**Combination padlock for luggage zips**

**Who needs it and why**
- Travellers lock the zip pulls of a suitcase, and want a code to remember, with no key to lose.
- Baggage inspectors must open the lock without the code and leave it locked.

**Volume**
- 500,000 a year.

**Use**
- A three-digit code. The owner can change it without tools, but not by accident.
- Each digit clicks into place under a fingertip, at 1 to 4 N.
- One area takes a customer's colour without a change to the rest of the lock. There is room for a brand mark at least 4 mm wide and 7 mm high.

**Size and mass**
- Closed: at most 34 mm wide, 16 mm thick and 62 mm high.
- At most 65 g.

**What it must fit**
- Zip pulls with holes from 3.5 mm.
- A clear opening under the shackle, at least 11 mm wide between the legs and 17 mm high in the middle.
- The inspectors' wafer master key, type 007. Its sizes are unpublished; until we hold one, assume a blade 1 mm thick and 3.4 mm high. At 3.2, 5.8 and 8.4 mm inside the lock's face, its cuts leave 2.95, 2.55 and 3.35 mm of height.
- The key turns 180 degrees at most, and comes out only when the lock is locked again.

**Loads**
- With any one digit a single step off, the lock holds a pull of 200 N on the middle of the shackle.
- A push of 100 N on any piece at the top does not release it.
- The key may be turned against its stops with 0.2 N m.
- It survives a drop of 1 m.

**Environment and life**
- Outdoors, in rain, from -20 to 60 °C.
- 48 hours of salt spray.
- 5,000 openings.

# The design

**Two ways to free one shackle**

The owner opens by code, the inspector by key, and the inspector doesn't know where the dials stand. With the dials off the code, the shackle cannot lift. A key-worked hook on the short leg is therefore no use: it would let go of a shackle that still can't rise. What remains free is turning. So the code lets the shackle lift, and the key removes whatever stops it from swinging.

That stop is a collar round the tip of the short leg. The tip enters it by 2.5 mm. The code lifts the shackle 3.3 mm and the key draws the collar down 3.3 mm, so either way the tip clears by 0.8 mm.

**Fitting two columns into 34 mm**

The dials could run on their own spindle beside the long leg. That adds at least a 3.25 mm bore and a 0.8 mm wall to the width, and 30.5 mm becomes 34.55. So the dials turn round the long leg itself. The key column stands under the short leg, 17 mm away.

The key enters from below. From the front, a 12 mm plug would leave 4 mm of the permitted thickness for floor, drive and skin.

**Holding 200 N on one wrong digit**

The long leg carries four lugs, 1 mm proud. Three lie under ledges inside three sleeves, one for each dial. Each ledge has one gate, 1.7 mm wide for a lug of 1.1 mm. The fourth lug runs in a slotted web of the case, which lets the shackle up and down only at 0 and 180 degrees.

One digit off, about 0.7 mm² of lug still bears on its ledge: 200 / 0.7 = 286 MPa, against roughly 400 MPa in compression for die-cast zinc. The load goes up the stack into a seat in the case.

The wire decides the rest. The pull acts 8.5 mm from the long leg, so 3 mm wire sees 200 x 8.5 / 2.65 + 200 / 7.07 = 670 MPa. At 2.5 mm it would see about 1,150. Annealed 304 yields at about 230 MPa, so I specify 304 wire drawn to at least 850. It needs no hardening or plating, so the lugs can be pinched up from the metal beside them after bending. In the smallest zip pull, 3 mm leaves 0.5 mm of play.

**Changing the code with the shackle**

A reset lever would need its own opening in the case, and could be moved by accident. The shackle can do the job. Opened, turned half round and pressed down, its lugs miss the gates and push the sleeves down 2.3 mm. Each sleeve's fin leaves its dial and enters a slot in the case, so the dial turns alone. With one fin a sleeve, the slot accepts it only at the code.

A spring lifts the sleeves again. With 0.5 mm wire, a mean diameter of 5.1 mm and 3.5 active coils, its rate is 70,000 x 0.5⁴ / (8 x 5.1³ x 3.5) = 1.18 N/mm. That gives 2.7 N at rest and 5.4 N pressed. In the locked state the long leg stands on the floor of the case, so a push can't unmesh the fins.

**A click in 2.5 mm of space**

The dials are 14 mm across and stand 1.1 mm proud of front and back. Ten V grooves in each rim face the detent. A ball and coil spring for each dial would mean six loose pieces; one strip with three arms does it. A straight arm from the chamber's wall to the groove would be 5.8 mm long. Moved 0.9 mm, 0.2 mm strip would see 1.5 x 190,000 x 0.2 x 0.9 / 5.8² = 1,525 MPa, too much even for hard 301. Folded into a hairpin, the arm is 9.4 mm long.

**From a turning key to a sinking collar**

The key calls for wafers. Three brass ones stand out of an 8 mm plug into grooves of the case until the key draws them flush. Lifted too far, they enter the opposite grooves. The highest cut is at the key's tip, and on its way out must lift the wafer at 5.8 mm by 0.8 mm past flush. In a turned plug the bore allows 0.35 mm, so the key stays in until it is home.

The collar must move along the key's axis, which an eccentric pin can't do. The plug's tang turns a barrel cam instead, and the cam's sloping groove draws down a pin on the collar's tail. The groove is level at home, so pressing the collar doesn't turn the cam. At 100 N the tail sees about 85 MPa. The cam's lug spans 30 degrees and sweeps half a turn, which gives the key 150 degrees.

**A case that can't be unscrewed**

At 500,000 a year, hot-chamber zinc casting gives both shells their half-bores without machining. It asks for one flat seam, 1 degree of draft and cored heavy places. Apart from the badge's 0.6 mm rim, the least outer wall is 0.8 mm. Screws could be undone, so two 3 mm posts on the front shell pass through the back one and are spun over. Both shells are painted.

Dials, sleeves, cam, plug and collar are zinc castings too; dials, plug and collar are plated. The digits, 2 mm high, are rolled about 0.1 mm deep into the dials' rims before plating and filled with black paint; printed on the rim, they would wear off under the detents. Wafers are blanked from strip, and the detent is formed on a multi-slide.

The customer's colour is a moulded ABS panel that wraps the left lobe and snaps into both shells. An acrylic badge, 5.8 x 9.0 mm, is bonded inside a raised rim. The ring between spring and sleeves is a bought ISO 7089 M3 washer.

**Assembly**

1. Load springs and wafers into the plug and hold them with a works key.
2. Thread sleeves and dials onto the long leg, then washer and reset spring.
3. Lay the front shell on its face. Add the detent spring, the shackle group foot first, the collar, the cam and the plug. Grease the sleeves, detents and cam.
4. Close the back shell, try the movement and spin the posts.
5. Push on the panel and bond the badge.

**Check against the brief**

- Three-digit code, changed without tools and not by accident: met, 1,000 codes, and a change takes half a turn of the open shackle and a push of 2.65 mm. The return is weak: 2.7 N of spring against an estimated 2.4 N of friction at worst. The reset spring needs more preload before release, to be worked out for the same pocket.
- Click at 1 to 4 N: an estimated 1.6 to 2.8 N greased, to be tested. With detent arms 3 mm wide it would be missed narrowly when run dry, at about 4.1 N. So the arms are 2.5 mm wide, which takes a sixth off their force: even if they cause only half of the 4.1 N, that leaves 4.1 - 2.05 / 6 = 3.8 N, to be tested dry as well.
- Colour and mark: met, for a mark that follows the badge's six sides. A rectangle 4 mm wide can be only 5.2 mm high there; for one of 7 mm the badge must get squarer ends, and the buyer has yet to say which it is. The panel can be drawn 0.4 mm off its seat before the barbs stop it.
- Size: met, 30.5 x 14 x 56.3 mm over the dials and shackle.
- Mass: met by estimate, about 59 g.
- Zip pulls: met, 3 mm wire.
- Opening: met, 12.4 mm wide beside the collar and 21.8 mm high in the middle.
- Master key: missed in part. On the assumed sizes it works, at 150 degrees. But with the shackle swung aside, the key can be turned home and drawn out while the lock is open. A catch must hold the collar down until the short leg is back over it; that is one more piece, and its room and its strength against 0.2 N m on the key have to be worked out. The catch isn't in the model below yet, and the lock can't be released without it. To be tested with a real key.
- 200 N: not shown yet, even with hard-drawn wire. The margin is 850 / 670 = 1.27, and only 850 / 790 = 1.08 at the fourth lug's dents, where I estimate 790 MPa. That is short of the usual 1.5, which asks for wire drawn to 790 x 1.5 = 1,185 MPa, or, with shallower dents, to more than 670 x 1.5 = 1,005 MPa. Whether such wire can still be bent and pinched must be settled first. The bow also opens under the pull, and I estimate that only 0.7 mm of the short leg stays in the collar. To be tested.
- 100 N push: met by calculation, 85 MPa in the collar's tail against about 220 at yield for die-cast zinc. The collar stands on the cam, the shackle on the floor.
- 0.2 N m: met by calculation, about 60 MPa of shear in the tang, where the zinc breaks at about 210.
- Drop, rain, temperature, salt spray and 5,000 openings: to be tested.

design.py (build123d, millimetres) builds the pieces and their assembly, and ends with product, the parts list, where each made piece names the folder of its shop programs. Its other words: bodies: what moves as one, the first standing still; joins: how the copies of a body hold; joints: a tree, each at 0 in the pose drawn; after: joints that move first; holds_by: the pair that keeps a setting, or hand, or load; flexible: thin and springy; stops: copies that meet at the end of a range; followers: pushed along until they touch; springs: their two ends; order: each copy with the way it comes from, and how far; show: about six seconds of the product at work; set: formed after fitting; pushed: stays until it is moved on; bends: pressed aside as the other moves; yearly: how many are made in a year; spec: the ratings, loads, sizes and flows of such a product; turn: leaves its place by turning; tolerances: datums, sizes and fits that matter, by piece.

FILE: design.py
"""Three-dial luggage padlock with key override. The shells part at y = 0."""
from functools import cache
from math import radians, sqrt, tan

from build123d import *


PLAY, END_PLAY, FIT = 0.2, 0.15, 0.25  # across a running fit, at each end of it, and in a bore that the seam splits
DRAFT, POCKET_DRAFT, END_DRAFT, CAST_R, EDGE_R = 1, 2, 3, 0.3, 0.2
LEAN = tan(radians(DRAFT))
BASE = (Align.CENTER, Align.CENTER, Align.MIN)

# Body
LEFT, RIGHT, HEIGHT = -15, 14.6, 33.5
DIAL_X, KEY_X = 8.5, -8.5  # the axes of the long and the short leg
LEFT_DEPTH, WAIST_DEPTH, RIGHT_DEPTH = 6.4, 5, 5.9  # from the seam
CROWN_X, CROWN_FALL, CREASE_X, BLEND_X = -5.7, 0.5, -2.5, (0, 5.5)
NOSE_X, NOSE_R = LEFT + LEAN * (LEFT_DEPTH - CROWN_FALL), 6  # a round nose keeps the wall over the wafer groove
NOTCH_W, NOTCH_DEPTH, SHOULDER_W = 4.2, 2, 2.9
TOP_R, BOTTOM_R, CREASE_R = 0.5, 1, 0.3
PIP_Z, PIP_R, PIP_H = 25.8, 1.8, 0.15  # the mark that the dials are read by
FLOOR = 1.3
POSTS, POST_D, POST_L = ((1.5, 3.8), (2, 27.8)), 3, 3.8
POST_HOLE_D, POST_SLOT_L, HEAD_D, HEAD_H, HEAD_ROOM_D = 3.15, 3.4, 4.2, 0.9, 4.8
CORINGS, CORING_DEPTH = ((-2.8, -1, 1.4, 5.9), (-1.9, -0.4, 25.2, 30.4)), 2.8  # from x to x, from z to z

# Panel and badge
PANEL_X, PANEL_Z, PANEL_R, RECESS = -5.5, (4.6, 29.7), 2.8, 0.95
BARB_X, BARB_Z, BARB_W, BARB_L, BARB_H = -6.8, (7.9, 26.4), 1.1, 2.4, 0.55
OVERTRAVEL = 0.35  # each pocket runs on behind its barb, which a spread leg draws back
BADGE_AT, BADGE_W, BADGE_H, BADGE_SIDE, BADGE_T = (-0.9, 24.7), 5.8, 9.6, 3.2, 1
BADGE_R, RIM_DEPTH, RIM_H = 0.6, 6.3, 0.5
RIM_W = 0.6  # the least wall that fills
GLUE, EDGE_GAP = 0.05, 0.1  # the adhesive film behind the badge, and the gap round badge and panel
WELL_D, WELL_DEPTH, WELL_SLOPE = 3, 0.8, 30  # the well clears the badge's gate

# Dials
DIAL_D, DIAL_T, DIAL_PITCH, DIGITS = 14, 3.2, 6.6, 10
DIAL_Z = [9 + i * DIAL_PITCH for i in range(3)]
GROOVE_W, GROOVE_R, WINDOW_X = 1.5, 0.4, 2.8
FIGURE_W, FIGURE_H, FIGURE_LINE, FIGURE_SINK = 1.3, 2, 0.3, 0.15  # sunk from the rim's widest place
FIGURE_LINES = ((0, -1), (0, 0), (0, 1), (-1, -0.5), (-1, 0.5), (1, -0.5), (1, 0.5))  # three level, four upright
FIGURES = ("023456", "56", "01236", "01256", "1456", "01245", "012345", "256", "0123456", "012456")  # the lines of 0 to 9
ROOM_D = 14.6  # it leaves each window a square end 0.8 thick
TO_CODE = (72, -108, 144)  # how far each dial is from the code

# Sleeves and reset
SLEEVE_D, RECESS_D, LEDGE_T, GATE_W, GATE_LEAD_IN = 7.8, 5.7, 1.4, 1.7, 0.15
FIN_R, FIN_W, FIN_H, FIN_LAND, LEAD_IN = 4.8, 1.2, 1.5, 0.5, 0.4
SLOT_R, SLOT_W, RESET = 5.2, 1.7, 2.3
DIAL_BORE, MESH_W = SLEEVE_D + PLAY, FIN_W + PLAY
SLEEVE_Z = [z - DIAL_T / 2 + 2 * END_PLAY for z in DIAL_Z]
SEAT_Z = SLEEVE_Z[-1] + DIAL_PITCH
RING_D, RING_BORE, RING_T = 7, 3.2, 0.5  # ISO 7089 M3 washer
RING_Z = SLEEVE_Z[0] - RING_T
RESET_OD, RESET_WIRE, RESET_POCKET_D, RESET_L = 5.6, 0.5, 6.2, RING_Z - FLOOR

# Shackle
WIRE, SHACKLE_TOP, TIP_CHAMFER = 3, 56.3, 0.3
BEND_R = (DIAL_X - KEY_X) / 2
BEND_Z = SHACKLE_TOP - WIRE / 2 - BEND_R
LUG_R, LUG_W, LUG_H, LUG_LEAD_IN, LUG_GAP = 2.5, 1.1, 1.2, 0.3, 0.35
PINCH_X, PINCH_FLARE = -0.6, 20
LIFT = LUG_H + LEDGE_T + 2 * LUG_GAP
GUIDE_LUG_Z = SEAT_Z + LUG_GAP
LUG_Z = [z + DIAL_PITCH + LUG_GAP - LIFT for z in SLEEVE_Z] + [GUIDE_LUG_Z]

# Detent spring
STRIP, STRIP_R, ARM_W, PLATE_W, PLATE_R = 0.2, 0.8, 2.5, 5.2, 0.4
DETENT_X, CHAMBER_X, CHAMBER_DEPTH = -1, -1.9, 3.6
ARM_ROOT = CHAMBER_DEPTH - PLAY / 2 - STRIP_R - STRIP
ARM = ((90, 0.3), (90, 2.65), (-70, 0.55), (104, 0.3))  # hairpin, knee and nose: each bend, and the straight after it
ARM_L = sum(radians(abs(angle)) * (STRIP_R + STRIP / 2) + run for angle, run in ARM)

# Key plug and wafers
PLUG_D, PLUG_TOP, PLUG_FACE_D, TANG_T, TANG_H = 8, 12, 6, 1.6, 2.2
BLADE_H, KEYWAY_W, KEYWAY_H, KEYWAY_TOP = 3.4, 1.1, 3.5, 10.6  # for the 1 mm blade of the 007 master key, sizes assumed
BITTING = {"Middle": 2.95, "Low": 2.55, "High": 3.35}  # the blade's height at each wafer; the high tip traps a turned key
WAFER_Z, WAFER_W, WAFER_T, WAFER_R, THROW = (3.2, 5.8, 8.4), 3.2, 0.8, 0.25, 0.8
# From the axis to the edge that the key lifts, while its back lies on the keyway's drafted wall
WAFER_CUTS = {cut: BITTING[cut] - KEYWAY_H / 2 - LEAN * (KEYWAY_TOP - z) for cut, z in zip(BITTING, WAFER_Z)}
OVERLIFT = BLADE_H - BITTING["Low"]
EAR_X, EAR_W, EAR_TIP = 1, 1, 2.9
SPRING_Y, SPRING_FLOOR, SPRING_OD, SPRING_WIRE = 2.35, -1.7, 1.3, 0.15
SPRING_L = EAR_X + THROW - SPRING_FLOOR

# Cam and collar
CAM_D, CAM_CORE_D, CAM_H, FOOT_D, FOOT_H, CAM_LAND = 7.6, 4.8, 8.5, 5.4, 2.6, 1.5
KEY_TURN, STROKE, PIN_D = 150, 3.5, 2.2
RAMP_X, RAMP_EASE = (-1, 3.1), 1.3  # the groove's lower flank, and how far the upper one stands back
CAM_Z = PLUG_TOP + PLAY + FOOT_H
PIN_Z = CAM_Z + CAM_H - CAM_LAND - PIN_D / 2
COLLAR_D, COLLAR_TOP, COLLAR_BORE = 6.2, 37.3, 3.8
ENTRY, COLLAR_DEPTH, DRAIN_D = 2.5, 3, 2
TAIL_T, TAIL_W, BRIDGE_T = 1.6, 4.6, 1.6
SHORT_TIP = COLLAR_TOP - ENTRY
COLLAR_Z = CAM_Z + CAM_H + STROKE + PLAY
TAIL_R, TAIL_Z = CAM_D / 2 + PLAY, PIN_Z - PIN_D


def pocket(x0, x1, z0, z1, depth, draft=POCKET_DRAFT, corner=2 * CAST_R):
    """A drafted room with a rounded floor, from the seam toward -y."""
    with BuildPart() as room:
        with BuildSketch(Plane.XZ), Locations(((x0 + x1) / 2, (z0 + z1) / 2)):
            RectangleRounded(x1 - x0, z1 - z0, corner)
        extrude(amount=depth, taper=draft)
        fillet(room.edges().group_by(Axis.Y)[0], CAST_R)
    return room.part


def half_bore(x, d, z0, z1):
    """Half an upright bore with drafted ends, clear from z0 to z1."""
    r = d / 2
    with BuildPart() as room:
        with BuildSketch(Plane.YZ.offset(x)):
            Polygon((-d, z0 + LEAN * r), (0, z0 - LEAN * r), (0, z1 + LEAN * r), (-d, z1 - LEAN * r), align=None)
        extrude(amount=d, both=True)
        with Locations((x, 0, z0 - 1)):
            Cylinder(r, z1 - z0 + 2, align=BASE, mode=Mode.INTERSECT)
    return room.part


def drafted_ends(z0, z1, parting=Plane.XZ):
    """Trims a piece that is cast on its side: its ends fall away from the parting."""
    with BuildPart() as slab:
        with BuildSketch(parting), Locations((0, (z0 + z1) / 2)):
            Rectangle(2 * PLUG_D, z1 - z0)
        extrude(amount=PLUG_D, both=True, taper=DRAFT)
    return slab.part


def plan(inset=0):
    """The body seen from above: two lobes and a waist."""
    with BuildSketch() as outline:
        with BuildLine():
            crown = Line((NOSE_X, CROWN_FALL - LEFT_DEPTH), (CROWN_X, -LEFT_DEPTH))
            Line(crown @ 0, (LEFT, 0))
            TangentArc(crown @ 1, (CREASE_X, -WAIST_DEPTH), tangent=crown % 1)
            waist = Line((CREASE_X, -WAIST_DEPTH), (BLEND_X[0], -WAIST_DEPTH))
            flat = Line((BLEND_X[1], -RIGHT_DEPTH), (DIAL_X, -RIGHT_DEPTH))
            turn = (waist @ 1 + flat @ 0) / 2
            TangentArc(waist @ 1, turn, tangent=(1, 0))
            TangentArc(flat @ 0, turn, tangent=(-1, 0))
            TangentArc(flat @ 1, (RIGHT, 0), tangent=(1, 0))
            mirror(about=Plane.XZ)
        make_face()
        for x, radius in ((NOSE_X, NOSE_R), (CREASE_X, CREASE_R)):
            fillet([v for v in outline.vertices() if abs(v.X - x) < 0.01], radius)
        if inset:
            offset(amount=-inset, kind=Kind.INTERSECTION)
    return outline.sketch


def wrap(thickness, gap, draft):
    """A skin round the front of the left lobe, in the panel's outline. It narrows toward its tip."""
    z0, z1, tip, rise = PANEL_Z[0] - gap, PANEL_Z[1] + gap, PANEL_X + gap, LEAN * (PANEL_X - LEFT) / 2
    with BuildPart() as skin:
        with BuildSketch(Plane.XZ) as outline:
            Polygon((LEFT - 1, z0 - rise), (tip, z0 + rise), (tip, z1 - rise), (LEFT - 1, z1 + rise), align=None)
            fillet(outline.vertices().group_by(Axis.X)[-1], PANEL_R + gap)
        extrude(amount=LEFT_DEPTH + 1, taper=-draft)
        extrude(plan(thickness), HEIGHT, dir=(0, 0, 1), mode=Mode.SUBTRACT)
    return skin.part


def barbs(gap=0, overtravel=0):
    """Two barbs inside the panel's front leg; with a gap, the pockets that they snap into"""
    wall = RECESS - LEFT_DEPTH + CROWN_FALL * (BARB_X - CROWN_X) / (NOSE_X - CROWN_X)
    with BuildPart() as teeth:
        with BuildSketch(Plane.XZ.offset(-wall - BARB_H - gap / 2)), Locations([(BARB_X + (BARB_W - overtravel) / 2, z) for z in BARB_Z]):
            Rectangle(BARB_W + overtravel + gap, BARB_L + 4 * gap)
        extrude(amount=BARB_H + RECESS / 2, taper=-POCKET_DRAFT)
        if not gap:
            chamfer(teeth.edges().filter_by(Axis.Z).group_by(Axis.Y)[-1].group_by(Axis.X)[-1], BARB_W / 2)
    return teeth.part


def hexagon(grow=0):
    """The badge's outline."""
    w, h, s = BADGE_W / 2, BADGE_H / 2, BADGE_SIDE / 2
    with BuildSketch() as outline:
        Polygon((0, -h), (w, -s), (w, s), (0, h), (-w, s), (-w, -s), align=None)
        fillet(outline.vertices(), BADGE_R)
        if grow:
            offset(amount=grow)
    return outline.sketch


@cache
def half_body():
    """The outside that both shells share, drawn as the front."""
    with BuildPart() as body:
        with BuildSketch(Plane.XZ) as front:
            with BuildLine():
                top = Polyline((0, 0), (-LEFT + 1, 0), (-LEFT + 1, HEIGHT), (NOTCH_W / 2 + SHOULDER_W, HEIGHT))
                shoulder = TangentArc(top @ 1, (NOTCH_W / 2, HEIGHT - NOTCH_DEPTH), tangent=(-1, 0))
                Line(shoulder @ 1, (0, HEIGHT - NOTCH_DEPTH))
                mirror(about=Plane.YZ)
            make_face()
            fillet([v for v in front.vertices() if abs(abs(v.X) - NOTCH_W / 2) < 0.01], CREASE_R)
        extrude(amount=LEFT_DEPTH + 1, taper=END_DRAFT)
        extrude(plan(), HEIGHT, dir=(0, 0, 1), mode=Mode.INTERSECT)
        for low, high, radius in ((-1, 1, BOTTOM_R), (HEIGHT - NOTCH_DEPTH - 1, HEIGHT, TOP_R)):
            sides = [f for f in body.faces() if abs(f.normal_at().Z) < 1e-6 and f.center().Y < -0.01]
            fillet([e for f in sides for e in f.edges() if low < e.center().Z < high], radius)
        with Locations((RIGHT + PIP_H - PIP_R, 0, PIP_Z)):
            Sphere(PIP_R, arc_size3=180, rotation=(0, 0, 180), align=None)
        add([wrap(RECESS, EDGE_GAP, DRAFT / 2), barbs(EDGE_GAP, OVERTRAVEL)], mode=Mode.SUBTRACT)
    return body.part


def mouth():
    """The lead-in to the sleeves' bore and to the fins' slot"""
    with BuildPart() as funnel:
        with BuildSketch():
            Circle((SLEEVE_D + FIT) / 2 + LEAD_IN)
        extrude(amount=-2 * LEAD_IN, taper=45)
        with BuildSketch():
            Rectangle(SLOT_R + LEAD_IN, SLOT_W + 2 * LEAD_IN, align=(Align.MAX, Align.CENTER))
        extrude(amount=-2 * LEAD_IN, taper=45)
    return funnel.part


@cache
def rooms():
    """What is hollow in both shells, drawn as the front"""
    with BuildPart() as hollow:
        # Dial column: long leg, spring pocket, sleeves, and the rooms under and over the web
        add(half_bore(DIAL_X, WIRE + FIT, SEAT_Z - 1, HEIGHT + 1))
        add(half_bore(DIAL_X, RESET_POCKET_D, FLOOR, RING_Z))
        add(half_bore(DIAL_X, SLEEVE_D + FIT, RING_Z - RESET, SEAT_Z))
        add(half_bore(DIAL_X, RECESS_D, SEAT_Z - 1, GUIDE_LUG_Z + LUG_H + LUG_GAP))
        add(half_bore(DIAL_X, RECESS_D, GUIDE_LUG_Z + LIFT - LUG_GAP, GUIDE_LUG_Z + LIFT + LUG_H))
        # Slots through the web for the fourth lug, to open and to reset; one slot takes the fins, at the code only
        add(pocket(DIAL_X - RECESS_D / 2 - PLAY, DIAL_X + RECESS_D / 2 + PLAY, SEAT_Z - 1, GUIDE_LUG_Z + LIFT + 1, GATE_W / 2))
        add(pocket(DIAL_X - SLOT_R, DIAL_X, RING_Z - RESET + PLAY, DIAL_Z[-1], SLOT_W / 2))
        # Each dial's room, its window, and its opening to the detent spring
        r, half = ROOM_D / 2, DIAL_T / 2 + END_PLAY
        for z in DIAL_Z:
            add(half_bore(DIAL_X, ROOM_D, z - half, z + half))
            for x, depth in ((WINDOW_X, r), (DETENT_X - LEAN * CHAMBER_DEPTH, CHAMBER_DEPTH)):
                add(pocket(x, RIGHT + 2, z - half - LEAN * r, z + half + LEAN * r, depth, DRAFT, 1.5 * CAST_R))
        with Locations([(DIAL_X, 0, z - half) for z in DIAL_Z]):
            add(mouth())
        # Key column: plug, wafer grooves, cam, collar and its tail
        add(half_bore(KEY_X, PLUG_FACE_D + FIT, -1, FLOOR + 1))
        add(half_bore(KEY_X, PLUG_D + FIT, FLOOR, PLUG_TOP + PLAY))
        grooves = half_bore(KEY_X + (THROW - OVERLIFT) / 2, PLUG_D - PLAY + THROW + OVERLIFT, FLOOR, PLUG_TOP)
        add(grooves & pocket(LEFT, 0, WAFER_Z[0] - 1, WAFER_Z[-1] + 1, (WAFER_W + PLAY) / 2 + END_PLAY))
        add(half_bore(KEY_X, FOOT_D + FIT, PLUG_TOP - 1, CAM_Z + 1))
        add(half_bore(KEY_X, CAM_D + FIT, CAM_Z, CAM_Z + CAM_H + PLAY))
        add(half_bore(KEY_X, COLLAR_D + FIT, CAM_Z + 1, HEIGHT + 1))
        add(pocket(KEY_X, KEY_X + TAIL_R + TAIL_T + PLAY, TAIL_Z - STROKE - PLAY, COLLAR_Z + BRIDGE_T + PLAY, TAIL_W / 2 + END_PLAY))
        # Between the dials a slot holds the detent spring's plate from in front; each dial's room backs it from behind
        for low, high in zip(DIAL_Z, DIAL_Z[1:]):
            add(pocket(CHAMBER_X, DETENT_X + STRIP + 2 * END_PLAY, low + 1, high - 1, CHAMBER_DEPTH, DRAFT, 1.5 * CAST_R))
        add([pocket(*coring, CORING_DEPTH) for coring in CORINGS])
    return hollow.part


def front_outside():
    """The raised rim holds the badge."""
    with BuildPart() as shell:
        add(half_body())
        with BuildSketch(Plane.XZ.offset(RIM_DEPTH)), Locations(BADGE_AT):
            add(hexagon(RIM_W + EDGE_GAP))
        extrude(amount=-(RIM_DEPTH - WAIST_DEPTH + PLAY), taper=-END_DRAFT)
        bed = Plane.XZ.offset(RIM_DEPTH - RIM_H)
        with BuildSketch(bed), Locations(BADGE_AT):
            add(hexagon(EDGE_GAP))
        extrude(amount=BADGE_T, taper=-END_DRAFT, mode=Mode.SUBTRACT)
        with BuildSketch(bed), Locations(BADGE_AT):
            Circle(WELL_D / 2)
        extrude(amount=-WELL_DEPTH, taper=WELL_SLOPE, mode=Mode.SUBTRACT)
    return shell.part


def front_inside():
    """The cam's stop lug sweeps through the front shell only"""
    return rooms() + half_bore(KEY_X, CAM_D + FIT, PLUG_TOP - 1, CAM_Z + 1)


def front_casting(post_length):
    """Two posts reach through the back shell"""
    with BuildPart() as shell:
        add(front_outside())
        add(front_inside(), mode=Mode.SUBTRACT)
        with BuildSketch(Plane.XZ), Locations(*POSTS):
            Circle(POST_D / 2)
        extrude(amount=-post_length, taper=DRAFT)
    return shell.part


def make_front_shell():
    with BuildPart() as shell:
        add(front_casting(POST_L))
        with BuildSketch(Plane.XZ.offset(-POST_L)), Locations(*POSTS):
            Circle(HEAD_D / 2)
        extrude(amount=-HEAD_H)  # the heads, as set
        fillet(shell.edges().group_by(Axis.Y)[-1], HEAD_H / 2)
    return shell.part


def back_outside():
    """The heads of the posts lie sunk in the waist"""
    with BuildPart() as shell:
        add(half_body().mirror(Plane.XZ))
        with BuildSketch(Plane.XZ.offset(-POST_L)), Locations(*POSTS):
            Circle(HEAD_ROOM_D / 2)
        extrude(amount=-LEFT_DEPTH, taper=-POCKET_DRAFT, mode=Mode.SUBTRACT)
    return shell.part


def back_inside():
    with BuildPart() as hollow:
        add(rooms().mirror(Plane.XZ))
        with BuildSketch(Plane.XZ):  # the slot takes up the error in the posts' spacing
            with Locations(POSTS[0]):
                SlotOverall(POST_SLOT_L, POST_HOLE_D, rotation=90)
            with Locations(POSTS[1]):
                Circle(POST_HOLE_D / 2)
        extrude(amount=-POST_L, taper=DRAFT)
    return hollow.part


def make_back_shell():
    with BuildPart() as shell:
        add(back_outside())
        add(back_inside(), mode=Mode.SUBTRACT)
    return shell.part


def make_panel():
    """It wraps round to the back in the same outline, and its legs spring over the shells"""
    with BuildPart() as panel:
        add([wrap(RECESS, 0, 0), barbs()])
        mirror(about=Plane.XZ)
        extrude(plan(), HEIGHT, dir=(0, 0, 1), mode=Mode.INTERSECT)
    return panel.part


def make_badge():
    with BuildPart() as badge:
        extrude(hexagon(), BADGE_T, dir=(0, 0, 1), taper=POCKET_DRAFT)
        fillet(badge.edges().group_by(Axis.Z)[-1], BADGE_T / 2)
    return badge.part


def bent_wire():
    """The long leg is the z axis."""
    with BuildPart() as wire:
        with BuildLine(Plane.XZ):
            leg = Line((0, FLOOR), (0, BEND_Z))
            bow = TangentArc(leg @ 1, (-2 * BEND_R, BEND_Z), tangent=(0, 1))
            Line(bow @ 1, (-2 * BEND_R, SHORT_TIP))
        with BuildSketch(Plane.XY.offset(FLOOR)):
            Circle(WIRE / 2)
        sweep()
        chamfer(wire.faces().filter_by(GeomType.PLANE).edges(), TIP_CHAMFER)
    return wire.part


def make_shackle():
    """Three lugs lock under the ledges; the fourth lets it up and down only in the web's slots"""
    with BuildPart() as shackle:
        add(bent_wire())
        with BuildSketch(Plane.XZ.offset(LUG_W / 2)), Locations([(PINCH_X, z + LUG_LEAD_IN) for z in LUG_Z]):
            Rectangle(LUG_R, LUG_H - LUG_LEAD_IN, align=(Align.MAX, Align.MIN))
        dents = extrude(amount=WIRE / 2, taper=-PINCH_FLARE, mode=Mode.SUBTRACT)  # each lug takes its metal from a dent on either side
        mirror(dents, Plane.XZ, mode=Mode.SUBTRACT)
        with BuildSketch(*[Plane.XY.offset(z + LUG_LEAD_IN) for z in LUG_Z]) as lugs:
            Rectangle(LUG_R, LUG_W, align=(Align.MAX, Align.CENTER))
            Circle(LUG_R, mode=Mode.INTERSECT)
        extrude(amount=LUG_H - LUG_LEAD_IN)
        extrude(lugs.sketch, -LUG_LEAD_IN, taper=45)  # the underside finds its gate
    return shackle.part


def figure(digit):
    """What a digit takes out of the rim, where the rim faces +x"""
    w, h = (FIGURE_W - FIGURE_LINE) / 2, (FIGURE_H - FIGURE_LINE) / 2
    with BuildPart() as cutter:
        with BuildSketch(Plane.YZ.offset(DIAL_D / 2 - FIGURE_SINK)):
            for x, z in [FIGURE_LINES[int(line)] for line in FIGURES[digit]]:
                with Locations((x * w, z * h)):
                    if x:
                        Rectangle(FIGURE_LINE, h + FIGURE_LINE)
                    else:
                        Rectangle(FIGURE_W, FIGURE_LINE)
        extrude(amount=2 * FIGURE_SINK)
    return cutter.part


def make_dial():
    with BuildPart() as dial:
        Cone(DIAL_D / 2, DIAL_D / 2 - LEAN * DIAL_T, DIAL_T)
        chamfer(dial.edges().filter_by(GeomType.CIRCLE), EDGE_R)
        with BuildSketch(Plane.XY.offset(-DIAL_T / 2)):  # V grooves of 90 degrees for the detent; a digit's field faces the pip
            with PolarLocations((DIAL_D + GROOVE_W) / 2, DIGITS, 180 / DIGITS):
                RectangleRounded(GROOVE_W * sqrt(2), GROOVE_W * sqrt(2), GROOVE_R, rotation=45)
        extrude(amount=DIAL_T, taper=-DRAFT, mode=Mode.SUBTRACT)
        with BuildSketch(Plane.XY.offset(DIAL_T / 2)):  # ten notches for the fin
            Circle(DIAL_BORE / 2)
            with PolarLocations(0, DIGITS // 2, angular_range=180):
                RectangleRounded(2 * FIN_R + 2 * PLAY, MESH_W, CAST_R)
        extrude(amount=-DIAL_T, taper=-DRAFT / 2, mode=Mode.SUBTRACT)
        add([Rot(0, 0, digit * 360 / DIGITS) * figure(digit) for digit in range(DIGITS)], mode=Mode.SUBTRACT)
    return dial.part

def make_sleeve():
    """A fin at the foot, pointed both ways, and a ledge at the top; fin and gate lie toward -x"""
    w, land = FIN_W / 2, LEAD_IN + FIN_LAND
    side = [(w - LEAD_IN, 0), (w, LEAD_IN), (w - LEAN * FIN_LAND, land), (w - LEAD_IN, FIN_H)]
    with BuildPart() as sleeve:
        with BuildSketch(Plane.XY.offset(LEAD_IN)) as foot:
            Circle(SLEEVE_D / 2)
        extrude(amount=DIAL_PITCH - LEAD_IN, taper=DRAFT)
        extrude(foot.sketch, -LEAD_IN, taper=45)
        with BuildSketch(Plane.YZ):
            Polygon(*side, *[(-y, z) for y, z in reversed(side)], align=None)
        extrude(amount=-FIN_R)
        ledge = Plane.XY.offset(DIAL_PITCH - LEDGE_T)
        with BuildSketch(ledge):
            Circle(RECESS_D / 2)
        extrude(amount=LEDGE_T - DIAL_PITCH, taper=-POCKET_DRAFT, mode=Mode.SUBTRACT)
        with BuildSketch(ledge):
            Rectangle(RECESS_D, GATE_W, align=(Align.MAX, Align.CENTER))
            Circle(RECESS_D / 2, mode=Mode.INTERSECT)
            Circle((WIRE + FIT) / 2)
        extrude(amount=LEDGE_T, mode=Mode.SUBTRACT)
        with BuildSketch(ledge):  # the gate's mouth leads the rising lug in
            Rectangle(RECESS_D, GATE_W + 2 * GATE_LEAD_IN, align=(Align.MAX, Align.CENTER))
            Circle(RECESS_D / 2, mode=Mode.INTERSECT)
        extrude(amount=2 * GATE_LEAD_IN, taper=45, mode=Mode.SUBTRACT)
    return sleeve.part

def detent_flat(arm_length=ARM_L):
    """A plate with an arm for each dial; y runs up the lock"""
    with BuildSketch() as flat:
        with Locations((PLAY - CHAMBER_DEPTH, DIAL_Z[1])):
            Rectangle(PLATE_W, 2 * DIAL_PITCH + ARM_W, align=(Align.MIN, Align.CENTER))
        with Locations([(0, z) for z in DIAL_Z]):
            Rectangle(ARM_ROOT + arm_length, ARM_W, align=(Align.MIN, Align.CENTER))
        fillet(flat.vertices().filter_by_position(Axis.X, -CHAMBER_DEPTH, ARM_ROOT - PLAY), PLATE_R)
    return flat.sketch


def make_detent_spring():
    """Drawn free: the dial presses each nose back by 0.85, less 0.3 of running play, which leaves 1.1 N on the flanks of a groove."""
    with BuildPart() as spring:
        extrude(detent_flat(0), STRIP, dir=(0, 0, 1))
        with BuildSketch(*[Plane.XZ.offset(-z) for z in DIAL_Z]):
            with BuildLine():
                edge = Line((0, STRIP / 2), (ARM_ROOT, STRIP / 2))
                for angle, run in ARM:
                    bend = JernArc(edge @ 1, edge % 1, STRIP_R + STRIP / 2, angle)
                    edge = PolarLine(bend @ 1, run, direction=bend % 1)
            trace(line_width=STRIP)
        extrude(amount=ARM_W / 2, both=True)
    return spring.part


def keyway():
    with BuildPart() as room:
        with BuildSketch(Plane.XY.offset(KEYWAY_TOP)):
            RectangleRounded(KEYWAY_H, KEYWAY_W, CAST_R)
        extrude(amount=-KEYWAY_TOP - 1, taper=-DRAFT)
    return room.part


def wafer_slots():
    with BuildPart() as room:
        with BuildSketch(Plane.YZ), Locations([(0, z) for z in WAFER_Z]):
            Rectangle(WAFER_W + PLAY, WAFER_T + PLAY)
        extrude(amount=PLUG_D / 2, both=True, taper=-DRAFT / 2)
    return room.part


def spring_pockets():
    """Open toward +x, with a way for the wafers' ears."""
    with BuildPart() as room:
        with BuildSketch(Plane.YZ.offset(SPRING_FLOOR)), Locations([(SPRING_Y, z) for z in WAFER_Z]):
            Circle((SPRING_OD + PLAY) / 2)
            Rectangle(SPRING_OD, WAFER_T + END_PLAY, align=(Align.MAX, Align.CENTER))
        extrude(amount=PLUG_D / 2 - SPRING_FLOOR, taper=-DRAFT / 2)
    return room.part


def make_key_plug():
    """The keyway opens downward, and the tang drives the cam"""
    with BuildPart() as plug:
        Cylinder(PLUG_D / 2, PLUG_TOP + 1, align=BASE)
        add(drafted_ends(FLOOR, PLUG_TOP, Plane.YZ), mode=Mode.INTERSECT)
        Cylinder(PLUG_FACE_D / 2, FLOOR + 1, align=BASE)
        add(drafted_ends(PLAY, PLUG_TOP + 1, Plane.YZ), mode=Mode.INTERSECT)
        with BuildSketch(Plane.YZ), Locations((0, PLUG_TOP + (TANG_H - 1) / 2)):
            Rectangle(FOOT_D - 2 * PLAY, TANG_H + 1)
        extrude(amount=TANG_T / 2, both=True, taper=END_DRAFT)
        add([wafer_slots(), spring_pockets(), keyway()], mode=Mode.SUBTRACT)
    return plug.part


def wafer_flat(cut):
    """Drawn flush with the plug. The key lifts it toward -x"""
    with BuildSketch() as flat:
        Rectangle(PLUG_D, WAFER_W)
        Circle((PLUG_D - PLAY) / 2, mode=Mode.INTERSECT)
        with Locations((EAR_X, 0)):
            Rectangle(EAR_W, EAR_TIP, align=Align.MIN)
        with Locations((-cut, 0)):
            Rectangle(cut + KEYWAY_H / 2 + OVERLIFT + END_PLAY, KEYWAY_W + PLAY + END_PLAY, align=(Align.MIN, Align.CENTER), mode=Mode.SUBTRACT)
        fillet(flat.vertices(), WAFER_R)
    return flat.sketch


def make_wafer(cut):
    with BuildPart() as wafer:
        extrude(wafer_flat(cut), WAFER_T, dir=(0, 0, 1))
    return wafer.part


def make_cam():
    """The groove is level at both ends; its flanks, and the slot in the foot, open from the parting along y"""
    r, high = CAM_D / 2, PIN_Z - PIN_D / 2 - CAM_Z
    lower = [(-CAM_D, high - STROKE), (RAMP_X[0], high - STROKE), (RAMP_X[1], high), (CAM_D, high)]
    upper = [(x - RAMP_EASE, z + PIN_D + PLAY) for x, z in reversed(lower)]
    with BuildPart() as cam:
        Cylinder(r, CAM_H, align=BASE)
        with BuildSketch(Plane.XZ):
            Polygon(*lower, *upper, align=None)
        extrude(amount=CAM_D, both=True, taper=-POCKET_DRAFT, mode=Mode.SUBTRACT)
        Cylinder(CAM_CORE_D / 2, CAM_H, align=BASE)
        add(drafted_ends(0, CAM_H + 1), mode=Mode.INTERSECT)
        with BuildSketch(Plane.XY.offset(PLAY)):
            Circle(FOOT_D / 2)
            with BuildLine():  # the stop lug
                arc = CenterArc((0, 0), r, 0, KEY_TURN - 180)
                Polyline(arc @ 0, arc @ 0 / 2, arc @ 1 / 2, arc @ 1)
            make_face()
        extrude(amount=-FOOT_H - PLAY)
        add(drafted_ends(-FOOT_H, CAM_H), mode=Mode.INTERSECT)
        with BuildSketch(Plane.XZ), Locations((0, -PLAY)):
            Rectangle(TANG_T + END_PLAY, FOOT_H, align=(Align.CENTER, Align.MAX))
        extrude(amount=r, both=True, taper=-POCKET_DRAFT, mode=Mode.SUBTRACT)
    return cam.part


def collar_bore():
    """Its floor stops the short leg when the bow is struck, and rain runs out through the core's hole"""
    with BuildPart() as room:
        with BuildSketch(Plane.XY.offset(COLLAR_TOP)):
            Circle(COLLAR_BORE / 2)
        extrude(amount=-COLLAR_DEPTH, taper=POCKET_DRAFT)
        with BuildSketch(Plane.XY.offset(COLLAR_TOP - COLLAR_DEPTH)):
            Circle(DRAIN_D / 2)
        extrude(amount=COLLAR_Z - COLLAR_TOP + COLLAR_DEPTH - 1, taper=DRAFT)
    return room.part


def make_collar():
    with BuildPart() as collar:
        with Locations((0, 0, COLLAR_Z)):
            Cylinder(COLLAR_D / 2, COLLAR_TOP - COLLAR_Z, align=BASE)
        add(drafted_ends(COLLAR_Z, COLLAR_TOP + 1), mode=Mode.INTERSECT)
        with BuildSketch(Plane.XZ) as tail:  # the tail keeps it from turning, and carries the follower pin
            x0, x1, z1 = TAIL_R, TAIL_R + TAIL_T, COLLAR_Z + BRIDGE_T
            Polygon((0, COLLAR_Z), (x0, COLLAR_Z), (x0, TAIL_Z), (x1, TAIL_Z), (x1, z1), (0, z1), align=None)
            fillet([v for v in tail.vertices() if v.X > 0.1], CAST_R)
        extrude(amount=TAIL_W / 2, both=True, taper=DRAFT)
        with BuildSketch(Plane.YZ.offset(CAM_CORE_D / 2 + PLAY)), Locations((0, PIN_Z)):
            Circle(PIN_D / 2)
        extrude(amount=TAIL_R - CAM_CORE_D / 2)
        add(collar_bore(), mode=Mode.SUBTRACT)
        fillet(collar.edges().group_by(Axis.Z)[-1], CAST_R)
    return collar.part


def tube(outer, bore, length):
    with BuildPart() as ring:
        Cylinder(outer / 2, length, align=BASE)
        Hole(bore / 2)
    return ring.part


def make_reset_spring():
    return tube(RESET_OD, RESET_OD - 2 * RESET_WIRE, RESET_L)


def make_wafer_spring():
    return tube(SPRING_OD, SPRING_OD - 2 * SPRING_WIRE, SPRING_L)


if __name__ == "__main__":
    dial, sleeve, wafer_spring = make_dial(), make_sleeve(), make_wafer_spring()
    wafer_at = [Pos(KEY_X + THROW, 0, z - WAFER_T / 2) for z in WAFER_Z]
    assembly = Compound(children=[
        make_front_shell(),  # Front shell-1
        make_back_shell(),  # Back shell-1
        make_panel(),  # Panel-1
        Pos(BADGE_AT[0], RIM_H - RIM_DEPTH - GLUE, BADGE_AT[1]) * Rot(90, 0, 0) * make_badge(),  # Badge-1
        Pos(DIAL_X, 0, 0) * make_shackle(),  # Shackle-1
        *[Pos(DIAL_X, 0, z) * dial for z in DIAL_Z],  # Dial
        *[Pos(DIAL_X, 0, z) * Rot(0, 0, -turn) * sleeve for z, turn in zip(SLEEVE_Z, TO_CODE)],  # Sleeve
        Pos(DIAL_X, 0, RING_Z) * tube(RING_D, RING_BORE, RING_T),  # Spacer ring-1
        Pos(DIAL_X, 0, FLOOR) * make_reset_spring(),  # Reset spring-1
        Plane.YZ.offset(DETENT_X).location * make_detent_spring(),  # Detent spring-1
        Pos(KEY_X, 0, 0) * make_key_plug(),  # Key plug-1
        wafer_at[0] * make_wafer(WAFER_CUTS["Middle"]),  # Middle wafer-1
        wafer_at[1] * make_wafer(WAFER_CUTS["Low"]),  # Low wafer-1
        wafer_at[2] * make_wafer(WAFER_CUTS["High"]),  # High wafer-1
        *[Pos(KEY_X + SPRING_FLOOR, SPRING_Y, z) * Rot(0, 90, 0) * wafer_spring for z in WAFER_Z],  # Wafer spring
        Pos(KEY_X, 0, CAM_Z) * make_cam(),  # Cam-1
        Pos(KEY_X, 0, 0) * make_collar(),  # Collar-1
    ])

UP, FRONT, BACK, DOWN = [0, 0, 1], [0, -1, 0], [0, 1, 0], [0, 0, -1]
DIAL_AXIS, KEY_AXIS = {"at": [DIAL_X, 0, 0], "axis": UP}, {"at": [KEY_X, 0, 0], "axis": DOWN}
WAFERS = [f"{cut} wafer-1" for cut in WAFER_CUTS]
CODE_SET = {f"dial {n}": turn for n, turn in enumerate(TO_CODE, 1)}
LIFTED = {**CODE_SET, "shackle.slide": LIFT}
KEY_IN = {f"wafer {n}": THROW for n in (1, 2, 3)}  # the inspector's key, not sold with the lock and not drawn, moves wafers and plug

product = {
    "name": "Three-dial luggage padlock with key override",
    "yearly": 500000,
    "pieces": {
        "Front shell": {"folder": "front_shell", "material": "zinc", "finish": "black paint", "set": True},
        "Back shell": {"folder": "back_shell", "material": "zinc", "finish": "black paint"},
        "Panel": {"folder": "panel", "material": "ABS", "finish": "#7f9094 plastic"},
        "Badge": {"folder": "badge", "material": "acrylic", "finish": "#d8261c plastic"},
        "Shackle": {"folder": "shackle", "material": "stainless steel 304", "finish": "polished stainless steel"},
        "Dial": {"folder": "dial", "material": "zinc", "finish": "nickel"},
        "Sleeve": {"folder": "sleeve", "material": "zinc", "finish": "zinc"},
        "Spacer ring": {"bought": "ISO7089 M3"},
        "Reset spring": {"folder": "reset_spring", "material": "stainless steel 304", "finish": "stainless steel"},
        "Detent spring": {"folder": "detent_spring", "material": "stainless spring steel 301", "finish": "stainless steel", "flexible": True},
        "Key plug": {"folder": "key_plug", "material": "zinc", "finish": "nickel"},
        **{f"{cut} wafer": {"folder": f"{cut.lower()}_wafer", "material": "brass C260", "finish": "brass"} for cut in WAFER_CUTS},
        "Wafer spring": {"folder": "wafer_spring", "material": "stainless steel 304", "finish": "stainless steel"},
        "Cam": {"folder": "cam", "material": "zinc", "finish": "zinc"},
        "Collar": {"folder": "collar", "material": "zinc", "finish": "nickel"},
    },
    "bodies": {
        "body": ["Front shell-1", "Back shell-1", "Panel-1", "Badge-1", "Detent spring-1"],
        "shackle": ["Shackle-1"], "collar": ["Collar-1"],
        "ring": ["Spacer ring-1", "Reset spring-1"],  # only the spring's top end follows the ring
        "plug": ["Key plug-1", "Cam-1", "Wafer spring-1", "Wafer spring-2", "Wafer spring-3"],  # the cam is loose on the tang that drives it
        **{f"dial {n}": [f"Dial-{n}"] for n in (1, 2, 3)},
        **{f"sleeve {n}": [f"Sleeve-{n}"] for n in (1, 2, 3)},
        **{f"wafer {n}": [wafer] for n, wafer in enumerate(WAFERS, 1)},
    },
    # The stake is the two posts, spun over; the glue is the badge's adhesive film, which stays elastic
    "joins": [["Front shell-1", "Back shell-1", "stake"], ["Panel-1", "Front shell-1", "snap"], ["Panel-1", "Back shell-1", "snap"], ["Badge-1", "Front shell-1", "glue"]],
    "joints": [
        # Each dial runs on its sleeve, and the shells hold it only along the axis
        *[{"name": f"dial {n}", "type": "hinge", "on": "body", "moves": f"dial {n}", **DIAL_AXIS, "holds_by": ["Detent spring-1", f"Dial-{n}"]} for n in (1, 2, 3)],
        # No hand works this slide: the open shackle, turned half round, pushes sleeves and ring down by its lugs
        {"name": "reset", "type": "slide", "on": "body", "moves": "ring", **DIAL_AXIS, "range": [-RESET, 0], "after": {**LIFTED, "shackle.turn": 180}},
        # The sleeves turn in the shells' bore, and are only stacked on the ring
        *[{"name": f"sleeve {n}", "type": "hinge", "on": "ring", "moves": f"sleeve {n}", **DIAL_AXIS} for n in (1, 2, 3)],
        # It lifts at the code; it swings once lifted, or unlifted at any code while the key holds the collar down
        {"name": "shackle", "type": "turn-slide", "on": "body", "moves": "shackle", **DIAL_AXIS, "range": {"slide": [0, LIFT], "turn": [0, 360]}, "after": LIFTED, "holds_by": "hand"},
        *[{"name": f"wafer {n}", "type": "slide", "on": "plug", "moves": f"wafer {n}", "at": [KEY_X, 0, z], "axis": [-1, 0, 0], "range": [0, THROW + OVERLIFT]} for n, z in enumerate(WAFER_Z, 1)],
        {"name": "key", "type": "hinge", "on": "body", "moves": "plug", **KEY_AXIS, "range": [0, KEY_TURN], "after": KEY_IN},
        {"name": "collar", "type": "slide", "on": "body", "moves": "collar", **KEY_AXIS, "range": [0, STROKE]},
    ],
    "stops": [
        {"joint": "shackle.slide", "at": 0, "between": ["Shackle-1", "Front shell-1"]},
        {"joint": "shackle.slide", "at": LIFT, "between": ["Shackle-1", "Front shell-1"]},
        {"joint": "reset", "at": -RESET, "between": ["Spacer ring-1", "Front shell-1"]},
        {"joint": "reset", "at": 0, "between": ["Sleeve-3", "Front shell-1"]},
        *[{"joint": "key", "at": at, "between": ["Cam-1", "Back shell-1"]} for at in (0, KEY_TURN)],
        *[{"joint": f"wafer {n}", "at": at, "between": [wafer, "Front shell-1"]} for n, wafer in enumerate(WAFERS, 1) for at in (0, THROW + OVERLIFT)],
    ],
    "followers": [
        {"joint": "collar", "between": ["Collar-1", "Cam-1"], "pushed": True},
        *[{"joint": f"sleeve {n}", "between": [f"Sleeve-{n}", f"Dial-{n}"], "pushed": True} for n in (1, 2, 3)],
    ],
    "bends": [["Detent spring-1", f"Dial-{n}"] for n in (1, 2, 3)],
    "springs": [
        {"copy": "Reset spring-1", "from": ["body", [DIAL_X, 0, FLOOR]], "to": ["ring", [DIAL_X, 0, RING_Z]]},
        *[{"copy": f"Wafer spring-{n}", "from": ["plug", [KEY_X + SPRING_FLOOR, SPRING_Y, z]], "to": [f"wafer {n}", [KEY_X + SPRING_FLOOR + SPRING_L, SPRING_Y, z]]} for n, z in enumerate(WAFER_Z, 1)],
    ],
    "order": [
        {"group": "key cylinder", "steps": [
            {"put": ["Key plug-1"]},
            {"put": [f"Wafer spring-{n}" for n in (1, 2, 3)], "from": [1, 0, 0], "travel": 10},
            {"put": WAFERS, "from": [1, 0, 0], "travel": 10},  # a works key keeps them in until the plug lies in the shell
        ]},
        {"group": "dial column", "steps": [
            {"put": ["Shackle-1"]},
            # The lock is built at its first code, and dials and sleeves are turned off it afterwards
            *[step for n in (3, 2, 1) for step in (
                {"put": [f"Sleeve-{n}"], "turn": {**DIAL_AXIS, "angle": TO_CODE[n - 1]}, "from": DOWN, "travel": 30},
                {"put": [f"Dial-{n}"], "from": DOWN, "travel": 30})],
            {"put": ["Spacer ring-1"], "from": DOWN, "travel": 10},
            {"put": ["Reset spring-1"], "from": DOWN, "travel": 10},
        ]},
        # The front shell lies on its face and holds each piece as it is laid in; detents, sleeves and cam are greased
        {"put": ["Front shell-1"]},
        {"put": ["Detent spring-1"], "from": BACK, "travel": 15},
        {"put": ["@dial column"], "from": BACK, "travel": 15},  # foot first, so that the floor squeezes the reset spring
        {"put": ["Collar-1"], "path": [[0, 0, -COLLAR_DEPTH], [0, 15, 0]]},
        {"put": ["Cam-1"], "from": BACK, "travel": 15},
        {"put": ["@key cylinder"], "from": BACK, "travel": 15},
        {"put": ["Back shell-1"], "from": BACK, "travel": 15},
        {"put": ["Panel-1"], "from": [-1, 0, 0], "travel": 12},
        {"put": ["Badge-1"], "from": FRONT, "travel": 5},
    ],
    "tolerances": {"Front shell": {"datums": [[CREASE_X, 0, PLUG_TOP + 1], *[[x + POST_D / 2, 0.5, z] for x, z in POSTS]]}},
    "spec": {
        "size": [30.5, 14, SHACKLE_TOP], "grams": 59, "use": "held, outdoor", "celsius": [-20, 60], "drop_mm": 1000,
        "loads": [{"on": "Shackle-1", "newtons": 200, "way": UP, "at": [0, 0, SHACKLE_TOP - WIRE]}, {"on": "Collar-1", "newtons": 100, "way": DOWN}, {"joint": "key", "newton_metres": 0.2}],
        "work": [{"drive": "key", "by": "finger", "out": "collar", "travel": ENTRY + 0.5}],
    },
    "show": [
        # Open by code
        {"move": CODE_SET, "seconds": 1},
        {"move": {"shackle.slide": LIFT}, "seconds": 0.3},
        {"move": {"shackle.turn": 180}, "seconds": 0.6},
        # Pressed down here, a dial turns without its sleeve
        {"move": {"shackle.slide": LIFT - LUG_GAP - RESET, "reset": -RESET}, "seconds": 0.2},
        {"move": {"dial 3": TO_CODE[2] + 72}, "seconds": 0.25},
        {"move": {"dial 3": TO_CODE[2]}, "seconds": 0.25},
        {"move": {"shackle.slide": LIFT, "reset": 0}, "seconds": 0.2},
        # Lock
        {"move": {"shackle.turn": 0}, "seconds": 0.6},
        {"move": {"shackle.slide": 0}, "seconds": 0.3},
        {"move": dict.fromkeys(CODE_SET, 0), "seconds": 0.6},
        # Open and lock by key
        {"move": KEY_IN, "seconds": 0.1},
        {"move": {"key": KEY_TURN}, "seconds": 0.6},
        {"move": {"shackle.turn": 60}, "seconds": 0.4},
        {"move": {"shackle.turn": 0}, "seconds": 0.4},
        {"move": {"key": 0}, "seconds": 0.5},
        {"move": dict.fromkeys(KEY_IN, 0), "seconds": 0.1},
    ],
}
